**Background**
We supply axis motors to a large maker of industrial robots, who reopens the price every year. One arm needs a new servo motor with a holding brake, a position sensor and a long pinion, for new arms and as a spare. We expect 6,000 a year.

**Goals**
- 7 N m rated at 3,000 rpm (2.2 kW), 21 N m peak, 4,000 rpm at most, in both directions.
- With power off, a rated holding torque of 15 N m. With a poor friction surface it must still hold the 7 N m that the arm's weight can cause.
- Bearing life of 30,000 h at rated torque and a mean 1,500 rpm.
- A worn pinion comes off without scrapping the shaft.
- Price to the customer: €380, with 2% off each year.

**Constraints**
- Mounting: bore 95 H7, four M8 screws on a 145 mm circle, tightened from the motor's side.
- Pinion: module 1.5, 14 teeth, 20°, profile shift +0.5. The host's gear lies 90.5 to 99.5 mm in front of the mounting face.
- Room behind that face: 200 mm long, 70 mm from the axis on three sides, 110 mm on the connection side.
- Mass: 11.5 kg at most.
- Supply: 400 V three-phase drive; 24 V brake output, 1.5 A at most; inputs for a one-speed resolver (7 V, 10 kHz) and a PTC thermistor.
- The harness arrives from the mounting side. It has a six-pole and a nine-pole plug, neither over 20 × 14 mm, and a gland plate with two M4 screws 57 mm apart. The seal under that plate ships with the motor.
- There is no cooling air. Expect a casing at 100 °C under rated load.
- Gear oil stands in front of the motor. Outside it meets dust and water jets (IP65 with the harness fitted), in any attitude.

## Design

**What the tooth force does**

The pinion's pitch radius is 1.5 × 14 / 2 = 10.5 mm. Rated torque gives 7 / 0.0105 / cos 20° = 710 N on the tooth, and peak torque 2,130 N. This force acts 95.5 mm in front of the mounting face, so it decides the shaft, the front bearing and the flange. Heat comes second: at 100 °C aluminium outgrows steel, and every steel part seated in aluminium must allow for it.

**Getting the torque into 200 mm**

The stator bore is 66 mm and the stack 56 mm. Rated torque then needs a shear of 7 / (2π × 0.033² × 0.056) = 18 kPa at the bore, a usual load for surface magnets without a fan.

A distributed winding has end turns about 25 mm long. Coils wound on single teeth stand out 10 mm. The motor is 177 mm long behind its face; the other winding would add 30 mm and break the limit. So there are 12 teeth, each with 62 turns of 0.85 mm wire, and 8 poles. Stator and rotor sheets are stamped from 0.35 mm M270-35A. Two rows of magnets are staggered by 7.5°, half the 15° cogging period of 12 slots and 8 poles.

**A housing in four pieces**

A pot-shaped casting could join frame and rear housing. It would save a joint, but the leads would have to be fished blind through the brake. I keep a plain frame, open at both ends, between a front flange and a rear housing, with a cover behind.

The frame has one section along its length, so it is extruded in 6063. Milled from 127 mm square bar it would start at 127² × 106 mm³, or 4.6 kg, to leave about 1 kg. The €380 price rules that out. In cast iron the same frame would weigh 1.7 kg more and take the motor past 11.5 kg.

Channels at the four corners let a key reach the M8 screws. Flange and rear housing are gravity die cast in A356 and machined on their fits. The thinner cover is pressure die cast in A380. Castings need draft, and stock on the machined faces.

**Steel seats that survive 100 °C**

Over 80 K the frame's 115 mm bore grows about 0.11 mm more than the core. The shrink is only 0.09 mm, so a press fit alone would let go. Epoxy in a shallow bed in the seat holds the core, and two 4 mm dowels key it. At peak torque they would see 21 / 0.0575 = 365 N together.

The front bearing has a steel liner in the flange. Its fit is 0.06 to 0.11 mm tight and loses about 0.05 mm when hot, so even the loosest pair keeps about 0.01 mm. The liner's bore is finished after shrinking, which closes it.

**A pinion that comes off**

Teeth cut on the shaft itself would run truest, but worn teeth would scrap the shaft. A separate pinion cannot be bored for a strong shaft under its teeth, because their root circle is only 18.75 mm. So it has a sleeve, 28 mm outside, that reaches back over a 22 mm stub.

At the sleeve's mouth the peak force has a lever of 73.5 mm: 2,130 × 73.5 / (π × 22.06³ / 32) = 149 MPa. I estimate that the hardened 42CrMo4 stub, with its 5 mm blend, bears 230 MPa for good.

The fit is 0.06 mm tight, so that the sleeve does not creep; a spring pin backs it. Once the pin is driven out, an M8 screw through the pinion's end bears on the stub and draws the sleeve off. If that takes the 21 kN estimated for pressing on, the screw sees 21,000 / 36.6 = 574 MPa, which class 12.9 carries.

At peak, 2,000 N over 9 mm of tooth at module 1.5 gives 148 MPa, and some 600 MPa with form and notch factors of about 4. Hence 16MnCr5, hobbed and case hardened.

**Bearings**

The 6206 in front locates the shaft, and a retainer clamps its outer ring. Rated load on it is 710 × 219.5 / 119 = 1,310 N. With a rating of 19.5 kN that gives (19,500 / 1,310)³ = 3,300 million turns, or about 36,600 h at 1,500 rpm. The 6204 behind carries 600 N and lasts longer. It floats, and a wave washer preloads both.

**The brake round the rear bearing**

A brake in line with the bearing would add at least the bearing's 14 mm, and the bearing would need another steel liner. Instead the steel brake body's bore is the bearing seat.

Six springs of 80 N press an armature on a friction disc. The mean lining radius is 39.5 mm, so with friction of 0.4 on two faces it holds 480 × 0.4 × 2 × 0.0395 = 15.2 N m. At friction 0.28 that is 10.6 N m. The air gap is 0.2 mm, so disc, armature and spacers are all faced.

The coil takes 29 / 24 = 1.2 A. I estimate its pull when hot at 1,200 N across the new gap. The toothed hub is sintered, which gives 18 teeth and a keyway without cutting and serves the price.

**Leads, sockets and seals**

Phase and thermistor leads run through a notch in the brake, and the brake's own leave through a hole in its back. All pass a window in the housing's web. They meet the resolver's cable in the connection box and end in two keyed sockets on a bracket, with about 24 mm above for plugs and bends. None of them moves.

The harness enters through a 38 × 18 mm opening in the front of the box. Its gland plate squeezes a loose NBR gasket; until then a peel-off film closes the opening.

O-rings seal the pilot and both frame joints. The pilot's 3 mm cord lies in a 2.4 mm gap, a squeeze of 20%. A moulded gasket seals the cover. The fluororubber shaft seal runs on a 28 mm track, no smaller than the pinion's sleeve, so it can be changed with the pinion in place.

**Order of assembly and service**

1. Wind and impregnate the stator, and shrink and bond it into the frame.
2. Press the pinion on the bare shaft, then build the rotor and press it into the flange's bearing.
3. Screw the brake into the rear housing, draw the leads through while the stator is empty, and screw the housing on.
4. Lower flange and rotor in between centres, turning the pinion until the hub's teeth find the disc.
5. Fit the resolver, set its zero by turning it under three clamps, then fit sockets, cover and shaft seal.

Resolver and sockets are reached by taking off the cover. The brake needs the motor opened.

**Check against the brief**

- Torque and speed: to be tested. Rated current is estimated at 5.2 A, or 9.2 A/mm² in 0.85 mm wire. That is high without a fan and relies on heat leaving through the flange, so the winding's temperature must be worked out first. Peak torque is expected only up to about 3,000 rpm; the buyer must say whether that is enough.
- Holding torque: 15.2 N m rests on friction of 0.4, so 15 N m is to be tested. Wear of 0.07 mm already takes it below 15 N m, so stronger springs are needed. The 7 N m floor is met down to friction of 0.2, with 10.6 N m at friction 0.28.
- Bearing life: met for fatigue, at 36,600 h against 30,000 h. Grease life at 100 °C is to be tested, once a high-temperature grease is specified and its life calculated.
- Pinion removal: to be tested. Pressing on a new one needs the rotor out, and a way to back the built shaft against 21 kN is still to be designed.
- Mounting, pinion and harness interfaces: met in size, with a 95 h7 pilot, M8 holes on 145 mm, the specified teeth from 90 to 101 mm and M4 gland threads 57 mm apart. The sockets' mouths, pitch and key must be checked against the host's plugs. The flanks are not ground after hardening, so noise is to be tested.
- Room: met, with 177 of 200 mm length, 63.5 of 70 mm on three sides and 98 of 110 mm on the connection side.
- Mass: 10.16 kg specified, to be confirmed by weighing.
- Supply: brake current met at 1.2 A of 1.5 A. The resolver and thermistor are bought to suit the host's inputs.
- Casing at 100 °C: to be tested. The liner keeps only about 0.01 mm of grip at its loosest, the core relies on its bond, and NBR seals are near their limit. These seals must change to HNBR or FKM, and the liner's hold at peak load needs a calculation.
- IP65 and oil sealing: to be tested.
- Price: not costed; both the €380 and the yearly 2% off need a costing before release. The extruded frame, die castings, stamped sheets and sintered hub serve it.

design.py (build123d, millimetres) builds the pieces and their assembly, and ends with product, the parts list, where each made piece names the folder of its shop programs. Its other words: bodies: what moves as one, the first standing still; joins: how the copies of a body hold; joints: a tree, each at 0 in the pose drawn; after: joints that move first; stops: copies that meet at the end of a range; springs: their two ends; cables: drawn only; order: each copy with the way it comes from, and how far; show: about six seconds of the product at work; beside: lies by the product; part_of: the larger machine; in_place: wound, tied or threaded where it sits; yearly: how many are made in a year; spec: the ratings, loads, sizes and flows of such a product; drives: what moves each axis; tolerances: datums, sizes and fits that matter, by piece. Part 1 of 3:

FILE: design.py
"""Robot-axis AC servo motor with holding brake, resolver and long pinion.

Pieces are built along their own z, which is the shaft's axis and points to the rear; their y points to the connection box.
Names that end in _AT are stations along the shaft, measured from the mounting face.
"""

import functools
import math

from build123d import *


# Section of the frame, which the rear housing and the cover follow
FRAME = 127
AXIS_HEIGHT = FRAME / 2
FLAT = 78
CHANNEL_D, COVER_CHANNEL_D = 124, 128
CHANNEL_FILLET = 8
EDGE_R = 2
FRAME_L = 100
FRAME_BORE = 112
UNDERCUT_W, UNDERCUT = 2, 0.3  # at the stator's shoulder
SPIGOT_L = 6
REAR_SPIGOT_D = 118
SPIGOT_PLAY = 0.04
JOINT_CORD, JOINT_GROOVE_W, JOINT_GROOVE_DEPTH = 1.5, 2.1, 1.15  # O-rings at both ends of the frame
TIE_R = 67.5
TIE_ANGLES = (30, 120, 210, 300)
TIE_THREAD_L = 16
DOWEL_D, DOWEL_L, DOWEL_ANGLE = 4, 10, 60  # ISO 2338
DOWEL_DRILL, DOWEL_REAMED, DOWEL_DRILLED = 3.8, 5.5, 6.5  # in the frame
DOWEL_SOCKET_D = 4.2  # in flange and housing, which their spigots centre
CORE_PIN_L, CORE_PIN_SUNK, CORE_PIN_ANGLE, CORE_PIN_STATIONS = 8, 0.2, 270, (40, 74)  # dowels in the underside, which key the stator core
CORE_PIN_HOLE_D = 3.98  # reamed under size, so that they stay tight in the hot frame
RESIN_BED_AT, RESIN_BED_L, RESIN_BED_DEPTH = 46.5, 21, 0.15  # in the stator's seat, for the epoxy that bonds the core
RESIN_BED_RAMP = 3.5  # at both ends of that bed, so that the core's edge doesn't catch

# Castings: flange and housing are gravity die cast, the cover pressure die cast
OUTER_DRAFT, INNER_DRAFT = 1, 2
STOCK, COVER_STOCK = 1, 0.6  # on the faces to be machined
CAST_FILLET = 1.6
LEAD_IN, LEAD_IN_L = 0.6, 1  # chamfers; those that take an O-ring or a seal are longer
EDGE_BREAK = 0.4  # round both faces of the flange and both ends of the frame
CLEARANCE = {3: 3.4, 4: 4.5, 5: 5.5, 6: 6.6, 8: 9}  # ISO 273
PITCH = {3: 0.5, 4: 0.7, 5: 0.8, 6: 1, 8: 1.25}

# Front flange
FLANGE, FLANGE_T, FLANGE_R = 126, 15, 17
MOUNT_PCD, MOUNT_SCREW = 145, 8
MOUNT_ANGLES = (45, 135, 225, 315)
FRONT_SCREW, FRONT_SCREW_L = 6, 20
NOTCH_W, NOTCH_DEPTH = 13, 10
PILOT_D, PILOT_L = 95, 14  # h7
PILOT_RING_BORE, PILOT_CORD = 89.5, 3
PILOT_GROOVE_D, PILOT_GROOVE_W, PILOT_GROOVE_AT = 90.2, 4, -7.5
GROOVE_BREAK = 0.3  # on both edges of that groove, which would nick the O-ring
RECESS_D, RECESS_AT = 76, -9
NOSE_D, NOSE_L = 58, 18
SEAL_D, SEAL_OD, SEAL_W, SEAL_AT = 28, 52, 7, -8.5  # DIN 3760 AS; SEAL_AT is its air side
SEAL_STOP_D, SEAL_STOP_T = 46, 3
FRONT_BEARING = (30, 62, 16)  # 6206
FRONT_BEARING_AT = -3
FRONT_SHOULDER_D = 56
LINER_D, LINER_L, LINER_SHRINK, LINER_CHAMFER = 67, 15.5, 0.09, 0.4  # the bearing's steel seat, which stays tight at 100 C
FRONT_BOSS_D, FRONT_WELL_D, FRONT_WELL_AT = 74, 88, -3
FRONT_ROOM_D, FRONT_ROOM_AT = 110, 10
FRONT_SPIGOT_L = 13.5  # it ends 0.5 before the stator core, and so shuts it in
RETAINER_AT = FRONT_BEARING_AT + FRONT_BEARING[2]
RETAINER_NIP = 0.2  # the outer ring stands so far out of its boss, and the retainer clamps it with 2.4 kN
RETAINER_D, RETAINER_T, RETAINER_R, RETAINER_LUG_D = 92, 2.5, 39, 13.5
RETAINER_ANGLES = (90, 210, 330)
RETAINER_SCREW, RETAINER_SCREW_L = 4, 10

# Rear housing with the connection box; its sizes along the shaft count from its front face
HOUSING_AT = FLANGE_T + FRAME_L
HOUSING_L = 36
BOX_FRONT, BOX_TOP, BOX_TOP_W, BOX_SHOULDER = 6, 98, 60, 78.5
REAR_SCREW, REAR_SCREW_L, REAR_LUG_T = 5, 25, 10
POCKET_X, POCKET_Y, POCKET_R = 28, 51.5, 5  # inner corner of each screw pocket
TUNNEL_TOP = 69.5
FLARE, FLARE_ANGLE, FLARE_REACH, SHUT_DRAFT = 1.5, 20, 6, 3  # the pockets' edges lean, since the halves of the die shut along them
BRAKE_ROOM_D, REAR_WALL = 112, 4.5
REAR_ROOM_NECK, REAR_ROOM_DIAGONAL, REAR_ROOM_R, REAR_NECK_R, REAR_DIAGONAL_R = 50.5, 58, 3.5, 7, 15  # leaves a land of 4.5 for the gasket's groove
BRAKE_SEAT, WEB_BACK, BRAKE_SEAT_D = 21, 26, 110.5  # the two faces of the web
BOX_ROOM_W, BOX_ROOM_FLOOR, BOX_ROOM_TOP, BOX_WALL = 47, 60, BOX_TOP - REAR_WALL, 3
WINDOW_W, WINDOW_FLOOR = 24, 33.5  # way for the leads
# The arm's harness comes in through the front of the box. Its gland plate, which grips the cables, is drawn onto the box gasket by two screws.
# Until then a film, painted with the motor, keeps that face clean and shut; it is peeled off when the motor is fitted.
ENTRY_W, ENTRY_H, ENTRY_Y, ENTRY_R = 38, 18, 79, 6  # passes the plugs
GLAND_SCREW, GLAND_THREAD_L, GLAND_SCREWS = 4, 8, ((-28.5, 74), (28.5, 74))
FILM_T = 0.2
REAR_BEARING = (20, 47, 14)  # 6204; it floats in the steel bore of the brake body
REAR_BEARING_AT = 117
REAR_BOSS_PLAY, REAR_WEB_BORE = 0.08, 38  # the boss centres the brake body by that bore and backs the wave washer
WAVE_OD, WAVE_ID, WAVE_T, WAVE_HIGH, WAVE_PRESS = 46.6, 39.2, 0.6, 2.2, 0.2  # its room, and how far it is drawn into the bearing
RESOLVER_BOSS_D, CLAMP_R, CLAMP_LUG_D = 60, 31, 10
CLAMP_ANGLES = (30, 150, 270)
CLAMP_RELIEF, CLAMP_HEEL_R = 0.5, 34  # each clamp bridges this relief, from its heel on the lug to the resolver's collar
PAD_D, PAD_TOP = 10, 28  # pads for the socket bracket and the earth screw
BRACKET_SCREWS = ((-17.5, 42), (17.5, 42))
EARTH_SCREW = (-46.5, 0)
PAD_SCREW, PAD_SCREW_L = 4, 8

# Cover
# It closes metal to metal, over a moulded gasket that lies in a groove of the housing and is squeezed by 20%
GASKET_W, GASKET_T, GASKET_CHAMFER, GASKET_OFFSET = 1.5, 2, 0.45, 2.2  # the offset is that of its middle from the room
GASKET_GROOVE_W, GASKET_GROOVE_DEPTH = 2, 1.6
NIBS, NIB_D, NIB_T = 16, 2.2, 0.8  # they wedge the gasket in its groove, so that it stays when the cover is off
COVER_AT = HOUSING_AT + HOUSING_L
COVER_L, COVER_WALL, COVER_ROOM_GROWN = 26, 3, 1
CROWN_R, CROWN_Y, CROWN_EDGE_R = 450, 10, 5
COVER_LUG_T = 8.5
COVER_SCREW, COVER_SCREW_L = 4, 20
COVER_SCREWS = ((-58, 33.5), (-33.5, 73.5), (33.5, 73.5), (58, -33.5), (-33.5, -58))
BOX_POCKET_FLOOR, BOX_POCKET_TOP = 67, 80.5
CORINGS = ((32, 59, 7.5, 11.5, 18), (30, 85.5, 5, 6, 14))  # pockets that thin the box's walls: x, y, width, length, depth

# Pinion
PINION_TIP_AT, PINION_STEP_AT, PINION_END_AT = -101, -56, -22
MODULE, TEETH, SHIFT, BACKLASH, PRESSURE_ANGLE = 1.5, 14, 0.5, 0.12, 20
PINION_D = MODULE * (TEETH + 2 + 2 * SHIFT)
TIP_D = PINION_D - 0.4  # the shortened tips are 0.7 thick, so that they don't harden through
ROOT_R = PINION_D / 2 - 2.25 * MODULE
FACE_WIDTH, HOB_D, RUN_OUT = 11, 50, 33  # the hob leaves the shank within that angle
SLEEVE_D = 28
JACK_THREAD, JACK_L, JACK_MOUTH_D, JACK_BORE = 8, 16, 12, 8.5  # an M8 x 60 screw of class 12.9 bears on the stub's end and draws the pinion off
# The pinion is pressed on with 21 kN until it meets the stub's end, and then holds 230 N m. At peak torque the stub bends with 150 MPa;
# hardened and blended into the seal's track, it bears 230 MPa at the sleeve's mouth for good (DIN 743).
STUB_D, STUB_L, STUB_PRESS = 22, 30, 0.06  # so tight that the sleeve doesn't creep under the tooth force
STUB_LEAD_IN, STUB_LEAD_IN_L, BORE_CORNER_R = 1, 2.5, 0.8  # the stub's tapered end clears the radius at the floor of the sleeve's bore
BLEND_R = 5
PIN_D, PIN_AT, PIN_ANGLE = 4, -46.5, 60
PIN_HOLE_D = 5  # the pin is tight in the stub and only catches the sleeve, so the two holes may be 2.5 degrees or 0.5 apart
PIN_L, PIN_WALL, PIN_SLOT, PIN_TAPER = 26, 0.8, 0.48, 0.75  # ISO 8752, sunk in its cross hole

# Loose gasket for the front of the box, and the label
LOOSE_W, LOOSE_H, LOOSE_TOP_W, LOOSE_SIDE, LOOSE_T = 76.5, 31.5, 60, 10, 4  # no wider than the draft leaves that face
LOOSE_OPEN_W, LOOSE_OPEN_TOP_W, LOOSE_OPEN_FROM, LOOSE_OPEN_TO = 64, 50, 4, 26  # it stands on the ledge, and the gland plate's screws centre it
LOOSE_CORNER_R, LOOSE_LIP, LOOSE_GROOVE_W, LOOSE_GROOVE_DEPTH = 3.5, 1.4, 1.4, 1
LOOSE_PLACE = (18, -123.5)
LABEL, LABEL_T = 24, 0.2
LABEL_PLACE, LABEL_TURN = (84.5, -111.5), 2

# Stator: 12 teeth, each needle-wound with 62 turns of 0.85 wire; four coils in series a phase, in star
# Beside a free lane for the needle, as wide as the slot's mouth, a coil has 70 mm2, of which the enamelled wire fills 59%.
CORE_D, CORE_BORE, CORE_AT, CORE_SHRINK = 115, 66, 29, 0.09
SHEET_T, SHEETS = 0.35, 160
STACK = round(SHEET_T * SHEETS, 2)
SLOTS, TOOTH_W, SHOE_X, YOKE_X, SLOT_MOUTH = 12, 9, 35, 50, 3
WELD_GROOVES, WELD_GROOVE_D = 6, 3
CORE_WAY_W, CORE_WAY_DEPTH = DOWEL_D + 0.1, 2.4
# An unbroken liner lies between wire and iron; round its ends, and between its lips and the separator's feet, the way is 3 long.
PAPER_T, PAPER_R, PAPER_PLAY, PAPER_OVERHANG = 0.25, 0.25, 0.05, 3
SEPARATOR_L = 72
BOBBIN_PLAY, BOBBIN_WALL, BOBBIN_SADDLE, BOBBIN_SADDLE_R, BOBBIN_DRAFT = 0.05, 1.5, 4, 1, 1
BOBBIN_INNER, BOBBIN_OUTER = (15.6, 8, 3), (25.6, 10.5, 5)  # cheeks: width, height, corner radius
COIL_HEADS = (7.2, 10)  # beyond the stack, at the bore and at the yoke
THERMISTOR, THERMISTOR_R, SENSED_COILS = (3.5, 7, 1.8), 44, (3, 4, 5)  # one in each phase

# Rotor: 8 poles, two rows of crowned magnets staggered against cogging
POLES, STAGGER = 8, 7.5
ROTOR_D, ROTOR_BORE, RIB_W, RIB_H = 56, 35, 1.2, 0.8
TAB_W, TAB_H = 5, 2
PEGS, PEG_D, PEG_H = 4, 2, 0.2  # half-sheared; they interlock the sheets into two packs, and the last ones lie in the balance rings' holes
MAGNET_T, MAGNET_EDGE, MAGNET_L, BAND_T = 4, 1.3, STACK / 2 - 0.1, 0.3
RING_D, RING_T, RING_HOLE_D, RING_HOLE_R = 63, 3, 4.5, 24.5

# Shaft
PRESS, BEARING_FIT, SLIP = 0.06, 0.01, 0.02  # oversize of press fits and of k5 journals; undersize of slip fits
COLLAR_D, NECK_D, HUB_BORE = 38, 30, 25
JOURNAL_AT, NECK_AT = -7, 89
CIRCLIPS = {30: (1.5, 28.6, 1.6, 5, 3.5), 25: (1.2, 23.9, 1.3, 4.4, 3)}  # DIN 471: thickness, groove, its width, lug, back
KEY_W, KEY_H, KEY_L, KEY_DEPTH, HUB_KEY_DEPTH = 8, 7, 18, 4, 3.3  # DIN 6885 A
NUT_THREAD, NUT_PITCH, NUT_AF, NUT_T = 10, 1, 16, 5  # ISO 8675 thin nut
RELIEF_D, RELIEF_W, THREAD_L = 8.4, 2, 6.5
CENTRE_D, CENTRE_ANGLE = 4, 60  # mouths of the centre holes

# Spring-applied brake, 24 V, 15 N m
BRAKE_D, BRAKE_BORE, BRAKE_L, BRAKE_HOLE_R = 109, REAR_BEARING[1], 20, 49
BRAKE_AT = HOUSING_AT + BRAKE_SEAT - BRAKE_L
BRAKE_GROOVE_ID, BRAKE_GROOVE_OD, BRAKE_GROOVE_DEPTH, BRAKE_LEAD_D = 64, 88, 15.5, 4
BRAKE_GROOVE_R = (BRAKE_GROOVE_ID + BRAKE_GROOVE_OD) / 4
LEAD_NOTCH_W, LEAD_NOTCH_FLOOR, LEAD_NOTCH_R = 32, 47, 4.5
CUP_WALL, CUP_H, CUP_DRAFT, CUP_PLAY, COIL_PLAY, POTTING_T = 1.2, 14.2, 1.2, 0.2, 0.15, 1
CUP_FILLET = CUP_WALL / 2
GATE_ROOM_D, GATE_ROOM, GATE_ROOM_L = 8, 0.8, 3.5  # a scallop in the groove's wall, opposite the leads, clears the stub of the cup's gate
GATE_ROOM_Y = (GATE_ROOM_D - BRAKE_GROOVE_OD) / 2 - GATE_ROOM
BRAKE_GAP, ARMATURE_T, ARMATURE_BORE = 0.2, 5.6, 49  # the gap holds 0.05 each way: disc, armature and spacers are all faced
DISC_D, DISC_LINING_ID, DISC_T, DISC_HUB_T, DISC_LEAD_IN = 90, 68, 5, 4, 0.8  # the spacers keep it within 0.5 of the middle
DISC_PLAY, DISC_FLANK_PLAY = 0.25, 0.12
PLATE_T, PLATE_BORE = 3.6, 65
ARMATURE_AT = BRAKE_AT - BRAKE_GAP - ARMATURE_T
DISC_AT = ARMATURE_AT - DISC_T
PLATE_AT = DISC_AT - PLATE_T
SPACER_D, SPACER_BORE, SPACER_SLOT, SPACER_CHAMFER = 7, 4.2, 7.4, 0.2
SPACER_L = round(BRAKE_AT - DISC_AT, 2)
SPACER_ANGLES, PLATE_SCREW, PLATE_SCREW_L = (30, 150, 270), 4, 20
BRAKE_SCREW_ANGLES, BRAKE_SCREW, BRAKE_SCREW_L = (15, 135, 255), 5, 12
BRAKE_THREAD_L = 9
SPRING_ANGLES = (0, 60, 120, 180, 240, 300)
SPRING_D, SPRING_WIRE, SPRING_COILS, SPRING_FREE = 7, 1.2, 8, 21.1  # 80 N each
SPRING_POCKET_D, SPRING_POCKET_DEPTH = 7.3, 15
SPRING_L = SPRING_POCKET_DEPTH + BRAKE_GAP
HUB_AT, HUB_L, HUB_PLAY, HUB_TEETH_L, HUB_NECK_D, HUB_LEAD_IN = 93, 20, 0.2, 16, 40, 0.6
HUB_TEETH, HUB_ROOT_D, HUB_TIP_D, HUB_ROOT_W, HUB_TIP_W, HUB_TOOTH_R = 18, 49.5, 55, 5, 3, 0.8  # the rear bearing passes through the disc with 1.5 a side

# Size 21 resolver and its clamps
RESOLVER_AT = HOUSING_AT + WEB_BACK
RESOLVER_D, RESOLVER_BODY_D, RESOLVER_L, RESOLVER_GAP_D, RESOLVER_BORE = 52, 47, 24, 31, 12.7
CLAMP_D, CLAMP_T, CLAMP_FLAT, CLAMP_SCREW, CLAMP_SCREW_L = 14, 2.5, 4.5, 3, 8  # 0.5 N m on a screw presses the toe with 340 N

# Bracket and sockets in the box
BRACKET_T, BRACKET_W, BRACKET_FOOT, BRACKET_SHELF, BRACKET_DEPTH = 2, 45, 36, 51, 25  # 24 are free over the sockets, for the plugs and the bend of their leads
ARCH_W, ARCH_END, ARCH_R = 25, 5, 1
SOCKET_Z, SOCKET_DEPTH, SOCKET_BELOW, SOCKET_H, SOCKET_PLAY = 15, 14, 5.5, 21, 0.2
POWER_SOCKET = (-9, 20.5, 3, 2, 6.35)  # place across the box, width, columns, rows, pitch
SIGNAL_SOCKET = (12, 14, 3, 3, 4.14)
TERMINAL_T, TERMINAL_D, TERMINAL_NECK, TERMINAL_SLEEVE_D, TERMINAL_SLEEVE_L = 0.75, 8, 7, 4.3, 10
LOCK_WASHERS = {4: (7, 1.2, 1.45), 5: (8.8, 1.6, 1.85), 6: (9.9, 1.6, 1.9)}  # DIN 7980: outside, thickness, width
CAP_HEADS = {3: (5.5, 2.5), 4: (7, 3), 5: (8.5, 4), 6: (10, 5)}  # ISO 4762: across the head, across the key


def polar(r, angle):
    return r * math.cos(math.radians(angle)), r * math.sin(math.radians(angle))


def slope(length, angle):
    return length * math.tan(math.radians(angle))


def half_section(*points):
    """Sketch for a revolve about z, through (radius, z) or (radius, z, fillet) corners."""
    with BuildSketch() as section:
        with BuildLine():
            Polyline(*[p[:2] for p in points], close=True)
        make_face()
        for r, z, radius in (p for p in points if len(p) > 2):
            fillet(section.vertices().sort_by_distance((r, z, 0))[0], radius)
    return Plane.XZ * section.sketch


def drafted(outline, z0, z1, angle, edge=0):
    """The outline at full size at z0, drawn in by the draft toward z1, where its edge may be rounded."""
    way = math.copysign(1, z1 - z0)
    with BuildPart() as body:
        extrude(Pos(0, 0, z0) * outline, amount=abs(z1 - z0), dir=(0, 0, way))
        walls = body.faces().filter_by(lambda face: abs(face.normal_at().Z) < 0.5)
        draft(walls, Plane((0, 0, z0), z_dir=(0, 0, way)), angle)
        if edge:
            fillet(body.faces().sort_by(Axis.Z)[-1 if way > 0 else 0].edges(), edge)
    return body.part


def cast_boss(d, z0, z1):
    """A drafted boss from z0 up to z1, d across at its top."""
    with BuildPart() as boss:
        revolve(half_section((0, z0), (d / 2 + slope(z1 - z0, INNER_DRAFT), z0), (d / 2, z1), (0, z1)), Axis.Z)
    return boss.part


def tube(outside, inside, length):
    with BuildPart() as ring:
        with BuildSketch():
            Circle(outside / 2)
            Circle(inside / 2, mode=Mode.SUBTRACT)
        extrude(amount=length)
    return ring.part


def tap_depths(d, length):
    """Depth of the tap drill's full diameter and of its point under a thread of that length."""
    full = length + 3 * PITCH[d]
    return full, full + slope((d - PITCH[d]) / 2, 20)


def tapped_hole(d, length):
    """A blind thread that goes down from z = 0, with the tap drill's run-out under it."""
    full, point = tap_depths(d, length)
    core = (d - PITCH[d]) / 2
    with BuildPart() as hole:
        revolve(half_section((0, 0), (d / 2, 0), (d / 2, -length), (core, -length), (core, -full), (0, -point)), Axis.Z)
    return hole.part


def dowel_hole():
    """A reamed hole for half of a dowel, going down from z = 0, with the drill's run-out under it."""
    r, drill_r = DOWEL_D / 2, DOWEL_DRILL / 2
    with BuildPart() as hole:
        revolve(half_section((0, 0), (r, 0), (r, -DOWEL_REAMED), (drill_r, -DOWEL_REAMED), (drill_r, -DOWEL_DRILLED), (0, -DOWEL_DRILLED - slope(drill_r, 20))), Axis.Z)
    return hole.part


def dowel_socket():
    """A drilled hole in which a dowel's free half has play."""
    r = DOWEL_SOCKET_D / 2
    with BuildPart() as hole:
        revolve(half_section((0, 0), (r, 0), (r, -DOWEL_DRILLED), (0, -DOWEL_DRILLED - slope(r, 20))), Axis.Z)
    return hole.part


def from_front(x, y, z=0):
    """Place of a hole that enters a front face."""
    return Location((x, y, z), (180, 0, 0))


def rim(body, z):
    """Outer edges of the flat face at that height."""
    return body.faces().filter_by(Plane.XY).filter_by_position(Axis.Z, z - 0.01, z + 0.01).sort_by(SortBy.AREA)[-1].outer_wire().edges()


def box_outline():
    with BuildSketch() as box:
        Polygon((0, 0), (FLAT / 2, 0), (FLAT / 2, BOX_SHOULDER), (BOX_TOP_W / 2, BOX_TOP), (0, BOX_TOP), align=None)
        mirror(about=Plane.YZ)
    return box.sketch


def frame_outline(with_box=False, edge=EDGE_R, channel=CHANNEL_D):
    """A square with a channel at each corner, along which a key reaches the mounting screws."""
    with BuildSketch() as outline:
        Rectangle(FRAME, FLAT)
        Rectangle(FLAT, FRAME)
        Circle(channel / 2)
        Rectangle(FRAME, FRAME, mode=Mode.INTERSECT)
        if with_box:
            add(box_outline())
        fillet(outline.vertices().filter_by(lambda v: abs(math.hypot(v.X, v.Y) - channel / 2) < 0.01), CHANNEL_FILLET)
        if edge:
            fillet(outline.vertices().filter_by(lambda v: math.hypot(v.X, v.Y) > TIE_R), edge)
    return outline.sketch


def pocket_outline(x0, y0, x1, y1):
    with BuildSketch() as pocket:
        with Locations(((x0 + x1) / 2, (y0 + y1) / 2)):
            RectangleRounded(abs(x1 - x0), abs(y1 - y0), POCKET_R)
    return pocket.sketch


def tie_pocket(angle):
    """The corner that is cut from the end of a flat to clear a tie screw's head."""
    return Rot(0, 0, angle - TIE_ANGLES[0]) * pocket_outline(POCKET_Y, POCKET_X, FRAME / 2 + 10, FLAT / 2 + 10)


def rear_room_outline(grown=0):
    """Follows the flats, the channels and the box, inside the screws' pockets."""
    arm, side, diagonal = FRAME / 2 - REAR_WALL, BOX_ROOM_W / 2, polar(REAR_ROOM_DIAGONAL, 45)
    quarter = [(arm, side), (REAR_ROOM_NECK, side), diagonal, (side, REAR_ROOM_NECK)]
    half = [(side, -arm), *[(x, -y) for x, y in reversed(quarter)], *quarter, (side, BOX_ROOM_TOP)]
    with BuildSketch() as room:
        Polygon(*half, *[(-x, y) for x, y in reversed(half)], align=None)
        necks, diagonals, ends = (room.vertices().filter_by(lambda v: low < max(abs(v.X), abs(v.Y)) <= high)
                                  for low, high in ((diagonal[0] + 1, REAR_ROOM_NECK + 1), (0, diagonal[0] + 1), (REAR_ROOM_NECK + 1, BOX_TOP)))
        for corners, radius in ((necks, REAR_NECK_R), (diagonals, REAR_DIAGONAL_R), (ends, REAR_ROOM_R)):
            fillet([room.vertices().sort_by_distance(corner)[0] for corner in corners], radius)
        if grown:
            offset(amount=grown)
    return room.sketch


def gasket_band(width):
    """A band along the cover gasket's middle line."""
    with BuildSketch() as band:
        add(rear_room_outline(GASKET_OFFSET + width / 2))
        add(rear_room_outline(GASKET_OFFSET - width / 2), mode=Mode.SUBTRACT)
    return band.sketch


# ---------------------------------------------------------------- housing


@functools.cache
def flange_casting():
    back, spigot_end = FLANGE_T + STOCK, FLANGE_T + FRONT_SPIGOT_L + STOCK
    nose, pilot, boss = -NOSE_L - STOCK, -PILOT_L - STOCK, RETAINER_AT + STOCK
    stop, shoulder = SEAL_AT - STOCK, FRONT_BEARING_AT + STOCK
    pilot_r, spigot_r = PILOT_D / 2 + STOCK, CORE_D / 2 + STOCK
    seal_r, stop_r, bearing_r = SEAL_OD / 2 - STOCK, SEAL_STOP_D / 2 - STOCK, LINER_D / 2 - STOCK
    steep = INNER_DRAFT + 1
    with BuildSketch() as plate:
        RectangleRounded(FLANGE, FLANGE, FLANGE_R)
    with BuildSketch() as notch:
        x, y = polar(TIE_R, TIE_ANGLES[0])
        with Locations((x + NOTCH_W / 2, y)):
            SlotOverall(2 * NOTCH_W, NOTCH_W)
    with BuildPart() as casting:
        add(drafted(plate.sketch, back, -STOCK, OUTER_DRAFT))
        for angle in TIE_ANGLES:
            add(Rot(0, 0, angle - TIE_ANGLES[0]) * drafted(notch.sketch, -STOCK, NOTCH_DEPTH, INNER_DRAFT), mode=Mode.SUBTRACT)
        # pilot with its ring recess and nose
        revolve(half_section(
            (0, -STOCK), (pilot_r + slope(PILOT_L, OUTER_DRAFT), -STOCK), (pilot_r, pilot), (RECESS_D / 2, pilot),
            (RECESS_D / 2 - slope(RECESS_AT - pilot, steep), RECESS_AT, CAST_FILLET),
            (NOSE_D / 2 + slope(RECESS_AT - nose, steep), RECESS_AT, CAST_FILLET), (NOSE_D / 2, nose), (0, nose)), Axis.Z)
        # spigot
        revolve(half_section((0, back), (spigot_r + slope(FRONT_SPIGOT_L, INNER_DRAFT), back), (spigot_r, spigot_end), (0, spigot_end)), Axis.Z)
        # room for the coil ends, and the well round the bearing boss
        revolve(half_section(
            (0, spigot_end), (FRONT_ROOM_D / 2, spigot_end),
            (FRONT_ROOM_D / 2 - slope(spigot_end - FRONT_ROOM_AT, steep), FRONT_ROOM_AT, CAST_FILLET), (FRONT_WELL_D / 2, FRONT_ROOM_AT, CAST_FILLET),
            (FRONT_WELL_D / 2 - slope(FRONT_ROOM_AT - FRONT_WELL_AT, steep), FRONT_WELL_AT, CAST_FILLET),
            (FRONT_BOSS_D / 2 + slope(boss - FRONT_WELL_AT, steep), FRONT_WELL_AT, CAST_FILLET), (FRONT_BOSS_D / 2, boss), (0, boss)), Axis.Z, mode=Mode.SUBTRACT)
        with PolarLocations(RETAINER_R, len(RETAINER_ANGLES), RETAINER_ANGLES[0]):
            add(cast_boss(RETAINER_LUG_D, FRONT_WELL_AT - 1, boss))
        # cored bore
        revolve(half_section(
            (0, nose), (seal_r, nose), (seal_r - slope(stop - nose, INNER_DRAFT), stop), (stop_r, stop), (stop_r, SEAL_AT + SEAL_STOP_T + STOCK),
            (FRONT_SHOULDER_D / 2 - 2 * STOCK, SEAL_AT + SEAL_STOP_T + STOCK), (FRONT_SHOULDER_D / 2 - STOCK, shoulder),
            (bearing_r - slope(boss - shoulder, OUTER_DRAFT), shoulder), (bearing_r, boss), (0, boss)), Axis.Z, mode=Mode.SUBTRACT)
    return casting.part


FLANGE_SPIGOT_R = (CORE_D - SPIGOT_PLAY) / 2
FRONT_JOINT_AT = FLANGE_T + SPIGOT_L / 2
REAR_JOINT_AT = HOUSING_AT + SPIGOT_L / 2
FRONT_BOSS_AT = RETAINER_AT - RETAINER_NIP
RETAINER_THREAD_L = RETAINER_SCREW_L - RETAINER_T + 2


def groove(d, width, z):
    """Cutter for an outside groove down to diameter d, centred on z."""
    return half_section((d / 2, z - width / 2), (d / 2 + 4, z - width / 2), (d / 2 + 4, z + width / 2), (d / 2, z + width / 2))


def make_front_flange():
    far, end = FRAME, FLANGE_T + FRONT_SPIGOT_L
    with BuildPart() as flange:
        add(flange_casting())
        # mounting face, pilot and its O-ring groove
        revolve(half_section((far, 0), (PILOT_D / 2, 0), (PILOT_D / 2, LEAD_IN_L - PILOT_L), (PILOT_D / 2 - LEAD_IN, -PILOT_L), (RECESS_D / 2 - 1, -PILOT_L),
                             (RECESS_D / 2 - 1, -NOSE_L), (0, -NOSE_L), (0, -far), (far, -far)), Axis.Z, mode=Mode.SUBTRACT)
        revolve(groove(PILOT_GROOVE_D, PILOT_GROOVE_W, PILOT_GROOVE_AT), Axis.Z, mode=Mode.SUBTRACT)
        lips = flange.edges().filter_by(GeomType.CIRCLE).filter_by(lambda edge: abs(edge.radius - PILOT_D / 2) < 0.01)
        chamfer(lips.sort_by(lambda edge: abs(edge.arc_center.Z - PILOT_GROOVE_AT))[:2], GROOVE_BREAK)
        # back face, spigot and its O-ring groove
        revolve(half_section((far, FLANGE_T), (FLANGE_SPIGOT_R, FLANGE_T), (FLANGE_SPIGOT_R, end - LEAD_IN), (FLANGE_SPIGOT_R - LEAD_IN, end),
                             (0, end), (0, far), (far, far)), Axis.Z, mode=Mode.SUBTRACT)
        revolve(groove(CORE_D - 2 * JOINT_GROOVE_DEPTH, JOINT_GROOVE_W, FRONT_JOINT_AT), Axis.Z, mode=Mode.SUBTRACT)
        # seal seat H8, the liner's seat H7 and the face under the retainer
        liner_r = LINER_D / 2
        revolve(half_section(
            (0, -NOSE_L), (SEAL_OD / 2 + LEAD_IN, -NOSE_L), (SEAL_OD / 2, LEAD_IN_L - NOSE_L), (SEAL_OD / 2, SEAL_AT), (SEAL_STOP_D / 2, SEAL_AT),
            (SEAL_STOP_D / 2, SEAL_AT + SEAL_STOP_T), (FRONT_SHOULDER_D / 2, SEAL_AT + SEAL_STOP_T), (FRONT_SHOULDER_D / 2, FRONT_BEARING_AT),
            (liner_r, FRONT_BEARING_AT), (liner_r, FRONT_BOSS_AT - LEAD_IN), (liner_r + LEAD_IN, FRONT_BOSS_AT),
            (RETAINER_D / 2 + 1, FRONT_BOSS_AT), (RETAINER_D / 2 + 1, end), (0, end)), Axis.Z, mode=Mode.SUBTRACT)
        chamfer(rim(flange, 0) + rim(flange, FLANGE_T), EDGE_BREAK)
        with Locations(*[polar(MOUNT_PCD / 2, a) for a in MOUNT_ANGLES]):
            Hole(CLEARANCE[MOUNT_SCREW] / 2)
        with Locations(*[polar(TIE_R, a) for a in TIE_ANGLES]):
            Hole(CLEARANCE[FRONT_SCREW] / 2)
        with Locations(*[(*polar(RETAINER_R, a), FRONT_BOSS_AT) for a in RETAINER_ANGLES]):
            add(tapped_hole(RETAINER_SCREW, RETAINER_THREAD_L), mode=Mode.SUBTRACT)
        with Locations((*polar(TIE_R, DOWEL_ANGLE), FLANGE_T)):
            add(dowel_socket(), mode=Mode.SUBTRACT)
    return flange.part


def make_bearing_liner():
    """Its bore is sized last, to 62 K6, once it is shrunk into the flange; the boring bar runs out in the chamfer at z = 0."""
    bore_r, r, c = FRONT_BEARING[1] / 2, (LINER_D + LINER_SHRINK) / 2, LINER_CHAMFER
    with BuildPart() as liner:
        revolve(half_section((bore_r, LEAD_IN), (bore_r + LEAD_IN, 0), (r - c, 0), (r, c), (r, LINER_L), (bore_r + c, LINER_L), (bore_r, LINER_L - c)), Axis.Z)
    return liner.part


FRAME_SPIGOT_R = (REAR_SPIGOT_D - SPIGOT_PLAY) / 2
CORE_SEAT_L = CORE_AT + STACK - FLANGE_T
RESIN_BED = [(CORE_D / 2 + depth, RESIN_BED_AT - FLANGE_T + along)
             for depth, along in ((0, 0), (RESIN_BED_DEPTH, RESIN_BED_RAMP), (RESIN_BED_DEPTH, RESIN_BED_L - RESIN_BED_RAMP), (0, RESIN_BED_L))]


def make_frame():
    end = FRAME_L + SPIGOT_L
    with BuildPart() as frame:
        extrude(frame_outline(), amount=end)
        # seat of the stator core, which ends at a shoulder
        revolve(half_section((0, 0), (CORE_D / 2 + LEAD_IN, 0), (CORE_D / 2, LEAD_IN_L), (CORE_D / 2, CORE_SEAT_L), (FRAME_BORE / 2, CORE_SEAT_L),
                             (FRAME_BORE / 2, end), (0, end)), Axis.Z, mode=Mode.SUBTRACT)
        with Locations((0, 0, CORE_SEAT_L)):
            Cylinder(CORE_D / 2 + UNDERCUT, UNDERCUT_W, align=(Align.CENTER, Align.CENTER, Align.MAX), mode=Mode.SUBTRACT)
        revolve(half_section(*RESIN_BED), Axis.Z, mode=Mode.SUBTRACT)
        # rear spigot and its O-ring groove
        revolve(half_section((FRAME, FRAME_L), (FRAME_SPIGOT_R, FRAME_L), (FRAME_SPIGOT_R, end - LEAD_IN), (FRAME_SPIGOT_R - LEAD_IN, end), (FRAME, end)),
                Axis.Z, mode=Mode.SUBTRACT)
        revolve(groove(REAR_SPIGOT_D - 2 * JOINT_GROOVE_DEPTH, JOINT_GROOVE_W, REAR_JOINT_AT - FLANGE_T), Axis.Z, mode=Mode.SUBTRACT)
        chamfer(rim(frame, 0) + rim(frame, FRAME_L), EDGE_BREAK)
        with Locations(*[from_front(*polar(TIE_R, a)) for a in TIE_ANGLES]):
            add(tapped_hole(FRONT_SCREW, TIE_THREAD_L), mode=Mode.SUBTRACT)
        with Locations(*[(*polar(TIE_R, a), FRAME_L) for a in TIE_ANGLES]):
            add(tapped_hole(REAR_SCREW, TIE_THREAD_L), mode=Mode.SUBTRACT)
        with Locations(from_front(*polar(TIE_R, DOWEL_ANGLE)), Pos(*polar(TIE_R, DOWEL_ANGLE), FRAME_L)):
            add(dowel_hole(), mode=Mode.SUBTRACT)
        with Locations(*[Location((0, 0, station - FLANGE_T), (0, 0, CORE_PIN_ANGLE)) * Rot(0, 90, 0) for station in CORE_PIN_STATIONS]):
            Cylinder(CORE_PIN_HOLE_D / 2, FRAME, align=(Align.CENTER, Align.CENTER, Align.MIN), mode=Mode.SUBTRACT)
    return frame.part


HOUSING_PARTING = HOUSING_L + STOCK
RECESS_L = SPIGOT_L + 0.5
WAVE_SEAT = REAR_BEARING_AT + REAR_BEARING[2] + WAVE_HIGH - HOUSING_AT
REAR_BOSS_R, REAR_BOSS_CHAMFER = (BRAKE_BORE - REAR_BOSS_PLAY) / 2, 0.4
COVER_THREAD_L = 13
CLAMP_THREAD_L = 8


@functools.cache
def housing_skin():
    with BuildPart() as skin:
        add(drafted(frame_outline(), HOUSING_PARTING, -STOCK, OUTER_DRAFT))
        add(drafted(frame_outline(with_box=True), HOUSING_PARTING, BOX_FRONT - STOCK, OUTER_DRAFT))
    return skin.part


@functools.cache
def housing_pockets():
    """Ways for a key to the four tie screws; one is a tunnel under the box."""
    tunnel = pocket_outline(-POCKET_X, POCKET_Y, -FLAT / 2 - 10, TUNNEL_TOP)
    with BuildPart() as pockets:
        for angle in TIE_ANGLES:
            add(drafted(tunnel if angle == TIE_ANGLES[1] else tie_pocket(angle), HOUSING_PARTING, REAR_LUG_T, OUTER_DRAFT))
    return pockets.part


def flare(x, y, way):
    """Inner and outer end of the slant that runs that way through a pocket's edge."""
    dx, dy = polar(FLARE_REACH, way)
    return (x - dx, y - dy), (x + dx, y + dy)


@functools.cache
def pocket_mouths():
    """Each pocket opens a little toward the outside, most at the rear face."""
    flat, side = flare(FRAME / 2, POCKET_X - FLARE, -FLARE_ANGLE), flare(POCKET_Y - FLARE, FLAT / 2, 90 + FLARE_ANGLE)
    roof, sill = flare(-FLAT / 2, TUNNEL_TOP + FLARE, 180 - FLARE_ANGLE), flare(-FLAT / 2, POCKET_Y - FLARE, 180 + FLARE_ANGLE)
    with BuildSketch() as corner:
        Polygon(*flat, (flat[1][0], side[1][1]), *reversed(side), align=None)
    with BuildSketch() as tunnel:
        Polygon(*roof, *reversed(sill), align=None)
    with BuildPart() as mouths:
        for angle in TIE_ANGLES:
            outline = tunnel.sketch if angle == TIE_ANGLES[1] else Rot(0, 0, angle - TIE_ANGLES[0]) * corner.sketch
            add(drafted(outline, HOUSING_PARTING, REAR_LUG_T, SHUT_DRAFT))
    return mouths.part


@functools.cache
def housing_rear_room():
    """The room behind the web, the box, and the window through which the leads come."""
    seat, seat_r, hole_r = WEB_BACK + STOCK, RESOLVER_D / 2 - STOCK, REAR_WEB_BORE / 2 - STOCK
    box_end = BOX_FRONT + BOX_WALL
    with BuildSketch() as box:
        with Locations((0, BOX_ROOM_FLOOR)):
            Rectangle(BOX_ROOM_W, BOX_ROOM_TOP - BOX_ROOM_FLOOR, align=(Align.CENTER, Align.MIN))
        with Locations((0, WINDOW_FLOOR)):
            Rectangle(WINDOW_W, BOX_ROOM_FLOOR - WINDOW_FLOOR, align=(Align.CENTER, Align.MIN))
        fillet(box.vertices(), POCKET_R)
    with BuildPart() as room:
        add(drafted(rear_room_outline(), HOUSING_PARTING, WEB_BACK, INNER_DRAFT, CAST_FILLET))
        add(drafted(box.sketch, HOUSING_PARTING, box_end, INNER_DRAFT, CAST_FILLET))
        add(cast_boss(RESOLVER_BOSS_D, WEB_BACK, HOUSING_PARTING), mode=Mode.SUBTRACT)
        with Locations(*[polar(CLAMP_R, a) for a in CLAMP_ANGLES]):
            add(cast_boss(CLAMP_LUG_D, WEB_BACK, HOUSING_PARTING), mode=Mode.SUBTRACT)
        with Locations(*BRACKET_SCREWS, EARTH_SCREW):
            add(cast_boss(PAD_D, WEB_BACK, PAD_TOP), mode=Mode.SUBTRACT)
        revolve(half_section((0, HOUSING_PARTING), (seat_r, HOUSING_PARTING), (seat_r - slope(HOUSING_PARTING - seat, INNER_DRAFT), seat), (hole_r, seat),
                             (hole_r - slope(seat - WAVE_SEAT + STOCK, INNER_DRAFT), WAVE_SEAT - STOCK), (0, WAVE_SEAT - STOCK)), Axis.Z)
    return room.part


@functools.cache
def housing_casting():
    recess_r, step, floor = REAR_SPIGOT_D / 2 - STOCK, RECESS_L - STOCK, BRAKE_SEAT - STOCK
    boss_r, boss_end = BRAKE_BORE / 2 + STOCK, WAVE_SEAT - STOCK
    with BuildPart() as casting:
        add(housing_skin())
        add(housing_pockets(), mode=Mode.SUBTRACT)
        add(pocket_mouths(), mode=Mode.SUBTRACT)
        # room for the brake, round the boss that centres it
        revolve(half_section(
            (0, -STOCK), (recess_r, -STOCK), (recess_r - slope(RECESS_L, INNER_DRAFT), step), (BRAKE_ROOM_D / 2, step),
            (BRAKE_ROOM_D / 2 - slope(floor - step, INNER_DRAFT), floor, CAST_FILLET), (boss_r + slope(floor - boss_end, INNER_DRAFT), floor, CAST_FILLET),
            (boss_r, boss_end), (0, boss_end)), Axis.Z, mode=Mode.SUBTRACT)
        add(housing_rear_room(), mode=Mode.SUBTRACT)
    return casting.part


def entry_outline(grown=0):
    with BuildSketch() as outline:
        with Locations((0, ENTRY_Y)):
            RectangleRounded(ENTRY_W + 2 * grown, ENTRY_H + 2 * grown, ENTRY_R + grown)
    return outline.sketch


def entry():
    """The opening through the box's front wall, chamfered on both sides."""
    inside = BOX_FRONT + BOX_WALL
    with BuildPart() as opening:
        extrude(Pos(0, 0, BOX_FRONT) * entry_outline(), amount=BOX_WALL)
        add(drafted(entry_outline(LEAD_IN), BOX_FRONT, BOX_FRONT + LEAD_IN, 45))
        add(drafted(entry_outline(LEAD_IN), inside, inside - LEAD_IN, 45))
    return opening.part


def make_rear_housing():
    far, recess_r, seat_r = FRAME, REAR_SPIGOT_D / 2, RESOLVER_D / 2
    relief = HOUSING_L - CLAMP_RELIEF
    with BuildPart() as housing:
        add(housing_casting())
        # front face, recess for the frame, and the brake's seat with the boss that centres it
        revolve(half_section(
            (far, -far), (far, 0), (recess_r + LEAD_IN, 0), (recess_r, LEAD_IN_L), (recess_r, RECESS_L), (BRAKE_SEAT_D / 2, RECESS_L), (BRAKE_SEAT_D / 2, BRAKE_SEAT),
            (REAR_BOSS_R, BRAKE_SEAT), (REAR_BOSS_R, WAVE_SEAT + REAR_BOSS_CHAMFER), (REAR_BOSS_R - REAR_BOSS_CHAMFER, WAVE_SEAT),
            (REAR_WEB_BORE / 2, WAVE_SEAT), (REAR_WEB_BORE / 2, far), (0, far), (0, -far)), Axis.Z, mode=Mode.SUBTRACT)
        # rear face, the resolver's seat and the relief under its clamps
        revolve(half_section((0, WEB_BACK), (seat_r, WEB_BACK), (seat_r, relief - LEAD_IN), (seat_r + LEAD_IN, relief), (CLAMP_HEEL_R, relief), (CLAMP_HEEL_R, HOUSING_L),
                             (far, HOUSING_L), (far, far), (0, far)), Axis.Z, mode=Mode.SUBTRACT)
        extrude(Pos(0, 0, HOUSING_L) * gasket_band(GASKET_GROOVE_W), amount=GASKET_GROOVE_DEPTH, dir=(0, 0, -1), mode=Mode.SUBTRACT)
        # front of the box: land for the box gasket, entry for the harness, threads for its gland plate
        with Locations((0, FRAME / 2, BOX_FRONT)):
            Box(FRAME, FRAME, BOX_FRONT, align=(Align.CENTER, Align.MIN, Align.MAX), mode=Mode.SUBTRACT)
        add(entry(), mode=Mode.SUBTRACT)
        with Locations(*[from_front(x, y, BOX_FRONT) for x, y in GLAND_SCREWS]):
            add(tapped_hole(GLAND_SCREW, GLAND_THREAD_L), mode=Mode.SUBTRACT)
        with Locations(*[polar(TIE_R, a) for a in TIE_ANGLES]):
            Hole(CLEARANCE[REAR_SCREW] / 2)
        with Locations(*[polar(BRAKE_HOLE_R, a) for a in BRAKE_SCREW_ANGLES]):
            Hole(CLEARANCE[BRAKE_SCREW] / 2)
        with Locations(*BRACKET_SCREWS, EARTH_SCREW):
            Hole(PAD_SCREW / 2)
        with Locations(*[(x, y, HOUSING_L) for x, y in COVER_SCREWS]):
            add(tapped_hole(COVER_SCREW, COVER_THREAD_L), mode=Mode.SUBTRACT)
        with Locations(*[(*polar(CLAMP_R, a), relief) for a in CLAMP_ANGLES]):
            add(tapped_hole(CLAMP_SCREW, CLAMP_THREAD_L), mode=Mode.SUBTRACT)
        with Locations(from_front(*polar(TIE_R, DOWEL_ANGLE))):
            add(dowel_socket(), mode=Mode.SUBTRACT)
    return housing.part


def make_entry_film():
    with BuildPart() as film:
        with BuildSketch():
            add(frame_outline(with_box=True))
            offset(amount=-slope(HOUSING_PARTING - BOX_FRONT, OUTER_DRAFT))
            split(bisect_by=Plane.XZ.offset(-FRAME / 2), keep=Keep.BOTTOM)
        extrude(amount=FILM_T)
    return film.part


def cover_outline():
    """The housing's rear face with shallower channels, cut back at the three tie screws that lie open."""
    with BuildSketch() as outline:
        add(frame_outline(with_box=True, edge=0, channel=COVER_CHANNEL_D))
        for angle in (TIE_ANGLES[0], *TIE_ANGLES[2:]):
            add(tie_pocket(angle), mode=Mode.SUBTRACT)
    return outline.sketch


def crowned(outline, angle, edge, wall=0):
    """A drafted body whose back is part of a large ball."""
    with BuildPart() as body:
        add(drafted(outline, -COVER_STOCK, COVER_L + 1, angle))
        with Locations((0, CROWN_Y, COVER_L - CROWN_R)):
            Sphere(CROWN_R - wall, rotation=(0, 90, 0), mode=Mode.INTERSECT)
        fillet(body.faces().filter_by(GeomType.SPHERE).edges(), edge)
    return body.part


@functools.cache
def cover_skin():
    side = pocket_outline(-POCKET_Y, POCKET_X, -FRAME / 2 - 10, FLAT / 2 + 10)
    pockets = [Rot(0, 0, angle) * side for angle in (0, 90, 180)]
    pockets += [pocket_outline(way * POCKET_X, BOX_POCKET_FLOOR, way * (FLAT / 2 + 10), BOX_POCKET_TOP) for way in (-1, 1)]
    with BuildPart() as skin:
        add(crowned(cover_outline(), OUTER_DRAFT, CROWN_EDGE_R))
        add(drafted(frame_outline(with_box=True, channel=COVER_CHANNEL_D), -COVER_STOCK, COVER_L + 1, OUTER_DRAFT), mode=Mode.INTERSECT)
        for pocket in pockets:
            add(drafted(pocket, COVER_L, COVER_LUG_T, INNER_DRAFT), mode=Mode.SUBTRACT)
    return skin.part


@functools.cache
def cover_room():
    with BuildPart() as room:
        add(crowned(rear_room_outline(COVER_ROOM_GROWN), INNER_DRAFT, CROWN_EDGE_R - COVER_WALL, COVER_WALL))
        for x, y, width, length, depth in CORINGS:
            with BuildSketch(mode=Mode.PRIVATE) as coring:
                SlotOverall(length, width, rotation=90)
            with Locations((-x, y), (x, y)):
                add(drafted(coring.sketch, -COVER_STOCK, depth, INNER_DRAFT + 1, CAST_FILLET))
    return room.part


def make_cover():
    with BuildPart() as cover:
        add(cover_skin())
        add(cover_room(), mode=Mode.SUBTRACT)
        split(bisect_by=Plane.XY, keep=Keep.TOP)  # the sealing face is milled flat
        with Locations(*COVER_SCREWS):
            Hole(CLEARANCE[COVER_SCREW] / 2)
    return cover.part


def make_cover_gasket():
    """z = 0 is the middle of its height."""
    middle = rear_room_outline(GASKET_OFFSET).wire()
    with BuildPart() as gasket:
        extrude(gasket_band(GASKET_W), amount=GASKET_T / 2, both=True)
        chamfer(gasket.edges().group_by(Axis.Z)[0] + gasket.edges().group_by(Axis.Z)[-1], GASKET_CHAMFER)
        with Locations(*[middle @ ((k + 0.5) / NIBS) for k in range(NIBS)]):
            Cylinder(NIB_D / 2, NIB_T)
    return gasket.part


def make_bearing_retainer():
    with BuildPart() as retainer:
        add(tube(RETAINER_D, FRONT_SHOULDER_D, RETAINER_T))
        with Locations(*[polar(RETAINER_R, a) for a in RETAINER_ANGLES]):
            Hole(CLEARANCE[RETAINER_SCREW] / 2)
    return retainer.part


# ---------------------------------------------------------------- stator

TOOTH_PITCH = 360 / SLOTS
LIP_X, FLANK_Y = SHOE_X + PAPER_PLAY + PAPER_T, TOOTH_W / 2 + PAPER_PLAY + PAPER_T  # the slot liner's inner faces
COIL_FROM, COIL_TO = LIP_X + PAPER_T + PAPER_PLAY, YOKE_X - PAPER_T - 3 * PAPER_PLAY
HEAD_SLOPE = math.degrees(math.atan2(COIL_HEADS[1] - COIL_HEADS[0], COIL_TO - COIL_FROM))
SLOT_LINER_L = STACK + 2 * PAPER_OVERHANG


def coil_head(x):
    """How far a coil stands out of the stack, at x along its tooth."""
    return COIL_HEADS[0] + slope(x - COIL_FROM, HEAD_SLOPE)


def slot_half_width(x, gap=0):
    """From a tooth's middle to gap short of the middle of the next slot, at x along the tooth."""
    return slope(x, TOOTH_PITCH / 2) - gap / math.cos(math.radians(TOOTH_PITCH / 2))

def stator_slot():
    """The slot that follows the tooth on the x axis, open to the bore."""
    mouth_x = CORE_BORE / 2 - 3
    middle = Plane(origin=(0, 0, 0), x_dir=(*polar(1, TOOTH_PITCH / 2), 0), z_dir=(*polar(1, TOOTH_PITCH / 2 + 90), 0))
    with BuildSketch() as slot:
        Polygon((mouth_x, slot_half_width(mouth_x)), (mouth_x, slot_half_width(mouth_x, SLOT_MOUTH / 2)), (SHOE_X, slot_half_width(SHOE_X, SLOT_MOUTH / 2)),
                (SHOE_X, TOOTH_W / 2), (YOKE_X, TOOTH_W / 2), (YOKE_X, slot_half_width(YOKE_X)), align=None)
        mirror(about=middle)
    return slot.sketch


def core_way():
    """The notch for the frame's two pins."""
    with BuildSketch() as way:
        with PolarLocations(CORE_D / 2, 1, CORE_PIN_ANGLE):
            Rectangle(2 * CORE_WAY_DEPTH, CORE_WAY_W)
    return way.sketch


def make_stator_lamination():
    with BuildPart() as sheet:
        with BuildSketch():
            Circle((CORE_D + CORE_SHRINK) / 2)
            Circle(CORE_BORE / 2, mode=Mode.SUBTRACT)
            with PolarLocations(0, SLOTS):
                add(stator_slot(), mode=Mode.SUBTRACT)
            with PolarLocations(CORE_D / 2, WELD_GROOVES):
                Circle(WELD_GROOVE_D / 2, mode=Mode.SUBTRACT)
            add(core_way(), mode=Mode.SUBTRACT)
        extrude(amount=SHEET_T)
    return sheet.part


def across_slot(*corners):
    """Corners beside a tooth, then their mirror images beside the next one, with the slot's middle as the x axis."""
    half = [Vector(x, y).rotate(Axis.Z, -TOOTH_PITCH / 2) for x, y in corners]
    return [(p.X, p.Y) for p in half] + [(p.X, -p.Y) for p in reversed(half) if abs(p.Y) > 1e-6]


def liner_folds():
    """Corners of the slot liner's middle line: lip, flank, yoke."""
    lip, flank, yoke = LIP_X - PAPER_T / 2, FLANK_Y - PAPER_T / 2, YOKE_X - PAPER_PLAY - PAPER_T / 2
    return across_slot((lip, slot_half_width(lip, SLOT_MOUTH / 2)), (lip, flank), (yoke, flank), (yoke, slot_half_width(yoke)))


def separator_folds():
    """Corners of the separator's middle line: a foot on the liner's lip, a leg along the coil."""
    foot, top, lane = LIP_X + PAPER_T / 2, COIL_TO - PAPER_T, SLOT_MOUTH / 2 - PAPER_PLAY - PAPER_T / 2
    return across_slot((foot, FLANK_Y + PAPER_R), (foot, slot_half_width(foot, lane)), (top, slot_half_width(top, lane)))


def folded_paper(corners, length):
    with BuildPart() as strip:
        with BuildSketch():
            with BuildLine():
                FilletPolyline(*corners, radius=PAPER_R + PAPER_T / 2)
            trace(line_width=PAPER_T)
        extrude(amount=length / 2, both=True)
    return strip.part


def make_slot_liner():
    return folded_paper(liner_folds(), SLOT_LINER_L)


def make_phase_separator():
    """Pushed into the needle's lane after winding, it parts the two coils and shuts the slot's mouth."""
    return folded_paper(separator_folds(), SEPARATOR_L)


def bobbin_skin():
    inner_x, outer_x = SHOE_X - BOBBIN_PLAY - BOBBIN_WALL / 2, YOKE_X + BOBBIN_PLAY + BOBBIN_WALL / 2
    with BuildPart() as skin:
        for x, thickness, (width, height, corner) in ((inner_x, BOBBIN_WALL, BOBBIN_INNER), (outer_x, BOBBIN_WALL, BOBBIN_OUTER),
                                                      ((inner_x + outer_x) / 2, outer_x - inner_x, (TOOTH_W - 2 * BOBBIN_PLAY, BOBBIN_SADDLE, BOBBIN_SADDLE_R))):
            with BuildSketch(mode=Mode.PRIVATE) as foot:
                with Locations((x, 0)):
                    Rectangle(thickness, width)
            wall = drafted(foot.sketch, 0, height, BOBBIN_DRAFT)
            add(wall.fillet(corner, wall.edges().filter_by(Axis.X).group_by(Axis.Z)[-1]))
    return skin.part


def bobbin_pocket():
    """Cores out the saddle."""
    with BuildSketch() as pocket:
        with Locations(((SHOE_X + YOKE_X) / 2, 0)):
            RectangleRounded(YOKE_X - SHOE_X, TOOTH_W - 2 * BOBBIN_WALL, BOBBIN_SADDLE_R)
    return drafted(pocket.sketch, 0, BOBBIN_SADDLE - BOBBIN_WALL, BOBBIN_DRAFT)


def make_bobbin():
    """A cap for one end of a tooth, between the ends of two slot liners; z = 0 lies on the stack."""
    with BuildPart() as bobbin:
        add(bobbin_skin())
        add(bobbin_pocket(), mode=Mode.SUBTRACT)
    return bobbin.part


def make_stator_coil():
    inside, inside_r = FLANK_Y + PAPER_PLAY, BOBBIN_SADDLE_R + PAPER_T
    with BuildPart() as coil:
        for x in (COIL_FROM, COIL_TO):
            half = slot_half_width(x, SLOT_MOUTH / 2)
            with BuildSketch(Plane.YZ.offset(x)):
                RectangleRounded(2 * half, STACK + 2 * coil_head(x), half - inside + inside_r)
        loft(ruled=True)
        with BuildSketch(Plane.YZ.offset(COIL_FROM)):
            RectangleRounded(2 * inside, STACK + 2 * BOBBIN_SADDLE, inside_r)
        extrude(amount=COIL_TO - COIL_FROM, mode=Mode.SUBTRACT)
    return coil.part


def make_thermistor():
    with BuildPart() as sensor:
        Box(*THERMISTOR, align=(Align.CENTER, Align.CENTER, Align.MIN))
        fillet(sensor.edges().filter_by(Axis.Y).group_by(Axis.Z)[-1], 1)
    return sensor.part


# ---------------------------------------------------------------- rotor

STUB_AT = PINION_END_AT - STUB_L
RING_AT = CORE_AT - RING_T
NUT_AT = RESOLVER_AT + RESOLVER_L
SHAFT_END_AT = NUT_AT + THREAD_L
KEY_AT = HUB_AT + HUB_L / 2
TAB_WAY_W, TAB_WAY_DEPTH = TAB_W + 0.1, TAB_H + 0.3
FRONT_GROOVE_AT, HUB_GROOVE_AT = FRONT_BEARING_AT - CIRCLIPS[30][2], HUB_AT + HUB_L + HUB_PLAY
# Each step of the shaft: diameter, and the station at which it ends
SHAFT_STEPS = ((STUB_D + STUB_PRESS, PINION_END_AT), (SEAL_D, JOURNAL_AT), (FRONT_BEARING[0] + BEARING_FIT, RETAINER_AT), (COLLAR_D, RING_AT),
               (ROTOR_BORE + PRESS, NECK_AT), (NECK_D, HUB_AT), (HUB_BORE - SLIP, REAR_BEARING_AT), (REAR_BEARING[0] + BEARING_FIT, RESOLVER_AT),
               (RESOLVER_BORE - SLIP, NUT_AT - RELIEF_W - 0.5), (NUT_THREAD, SHAFT_END_AT))
STEP_CHAMFER = 0.4
CENTRE_DEPTH = slope(CENTRE_D / 2, 90 - CENTRE_ANGLE / 2)
THREAD_AT, TAB_WAY_END = SHAFT_STEPS[-2][1], NECK_AT + 1
ROTOR_SEAT_POINT = [-(ROTOR_BORE + PRESS) / 2, 0, CORE_AT + STACK / 2]
BLEND_END_AT = PINION_END_AT + math.sqrt(BLEND_R**2 - (BLEND_R - (SEAL_D - STUB_D - STUB_PRESS) / 2) ** 2)


def shaft_profile(steps=SHAFT_STEPS):
    """(radius, z) along the shaft, with a chamfer on the outer corner of each step; the second point ends the stub's taper, the fourth its blend."""
    points, start, before = [], STUB_AT, 0
    for k, (d, end) in enumerate(steps):
        after = steps[k + 1][0] if k + 1 < len(steps) else 0
        first, last = (STEP_CHAMFER if other else 2 * STEP_CHAMFER for other in (before, after))
        points += [(d / 2 - first, start), (d / 2, start + first)] if d > before else [(d / 2, start)]
        points += [(d / 2, end - last), (d / 2 - last, end)] if d > after else [(d / 2, end)]
        start, before = end, d
    stub_r = steps[0][0] / 2
    return [(stub_r - STUB_LEAD_IN, STUB_AT), (stub_r, STUB_AT + STUB_LEAD_IN_L), points[2], (steps[1][0] / 2, BLEND_END_AT), *points[5:]]


def stub_blend():
    return TangentArc(*shaft_profile()[2:4], tangent=(0, 1))


def make_shaft():
    """z = 0 lies in the mounting face."""
    profile = shaft_profile()
    with BuildPart() as shaft:
        with BuildSketch(Plane.XZ):
            with BuildLine():
                Polyline(*profile[3:], (CENTRE_D / 2, SHAFT_END_AT), (0, SHAFT_END_AT - CENTRE_DEPTH), (0, STUB_AT + CENTRE_DEPTH), (CENTRE_D / 2, STUB_AT), *profile[:3])
                add(stub_blend())
            make_face()
        revolve(axis=Axis.Z)
        for d, start in ((30, FRONT_GROOVE_AT), (25, HUB_GROOVE_AT)):
            revolve(groove(CIRCLIPS[d][1], CIRCLIPS[d][2], start + CIRCLIPS[d][2] / 2), Axis.Z, mode=Mode.SUBTRACT)
        revolve(groove(RELIEF_D, RELIEF_W, THREAD_AT + RELIEF_W / 2), Axis.Z, mode=Mode.SUBTRACT)
        # way for the tabs of the rotor's sheets, open at the rear
        with BuildSketch(Plane.YZ.offset(ROTOR_BORE / 2 - TAB_WAY_DEPTH)):
            SlotCenterPoint((0, (CORE_AT + TAB_WAY_END) / 2), (0, CORE_AT), TAB_WAY_W)
        extrude(amount=ROTOR_BORE, mode=Mode.SUBTRACT)
        with BuildSketch(Plane.YZ.offset(HUB_BORE / 2 - KEY_DEPTH)):
            with Locations((0, KEY_AT)):
                SlotOverall(KEY_L, KEY_W, rotation=90)
        extrude(amount=KEY_H, mode=Mode.SUBTRACT)
        with Locations(Location((0, 0, PIN_AT), (0, 0, PIN_ANGLE)) * Rot(0, 90, 0)):
            Hole(PIN_D / 2)
    return shaft.part


PINION_STEP, PINION_L = PINION_STEP_AT - PINION_TIP_AT, PINION_END_AT - PINION_TIP_AT
RUN_OUT_END = FACE_WIDTH + polar(HOB_D / 2, RUN_OUT)[1]
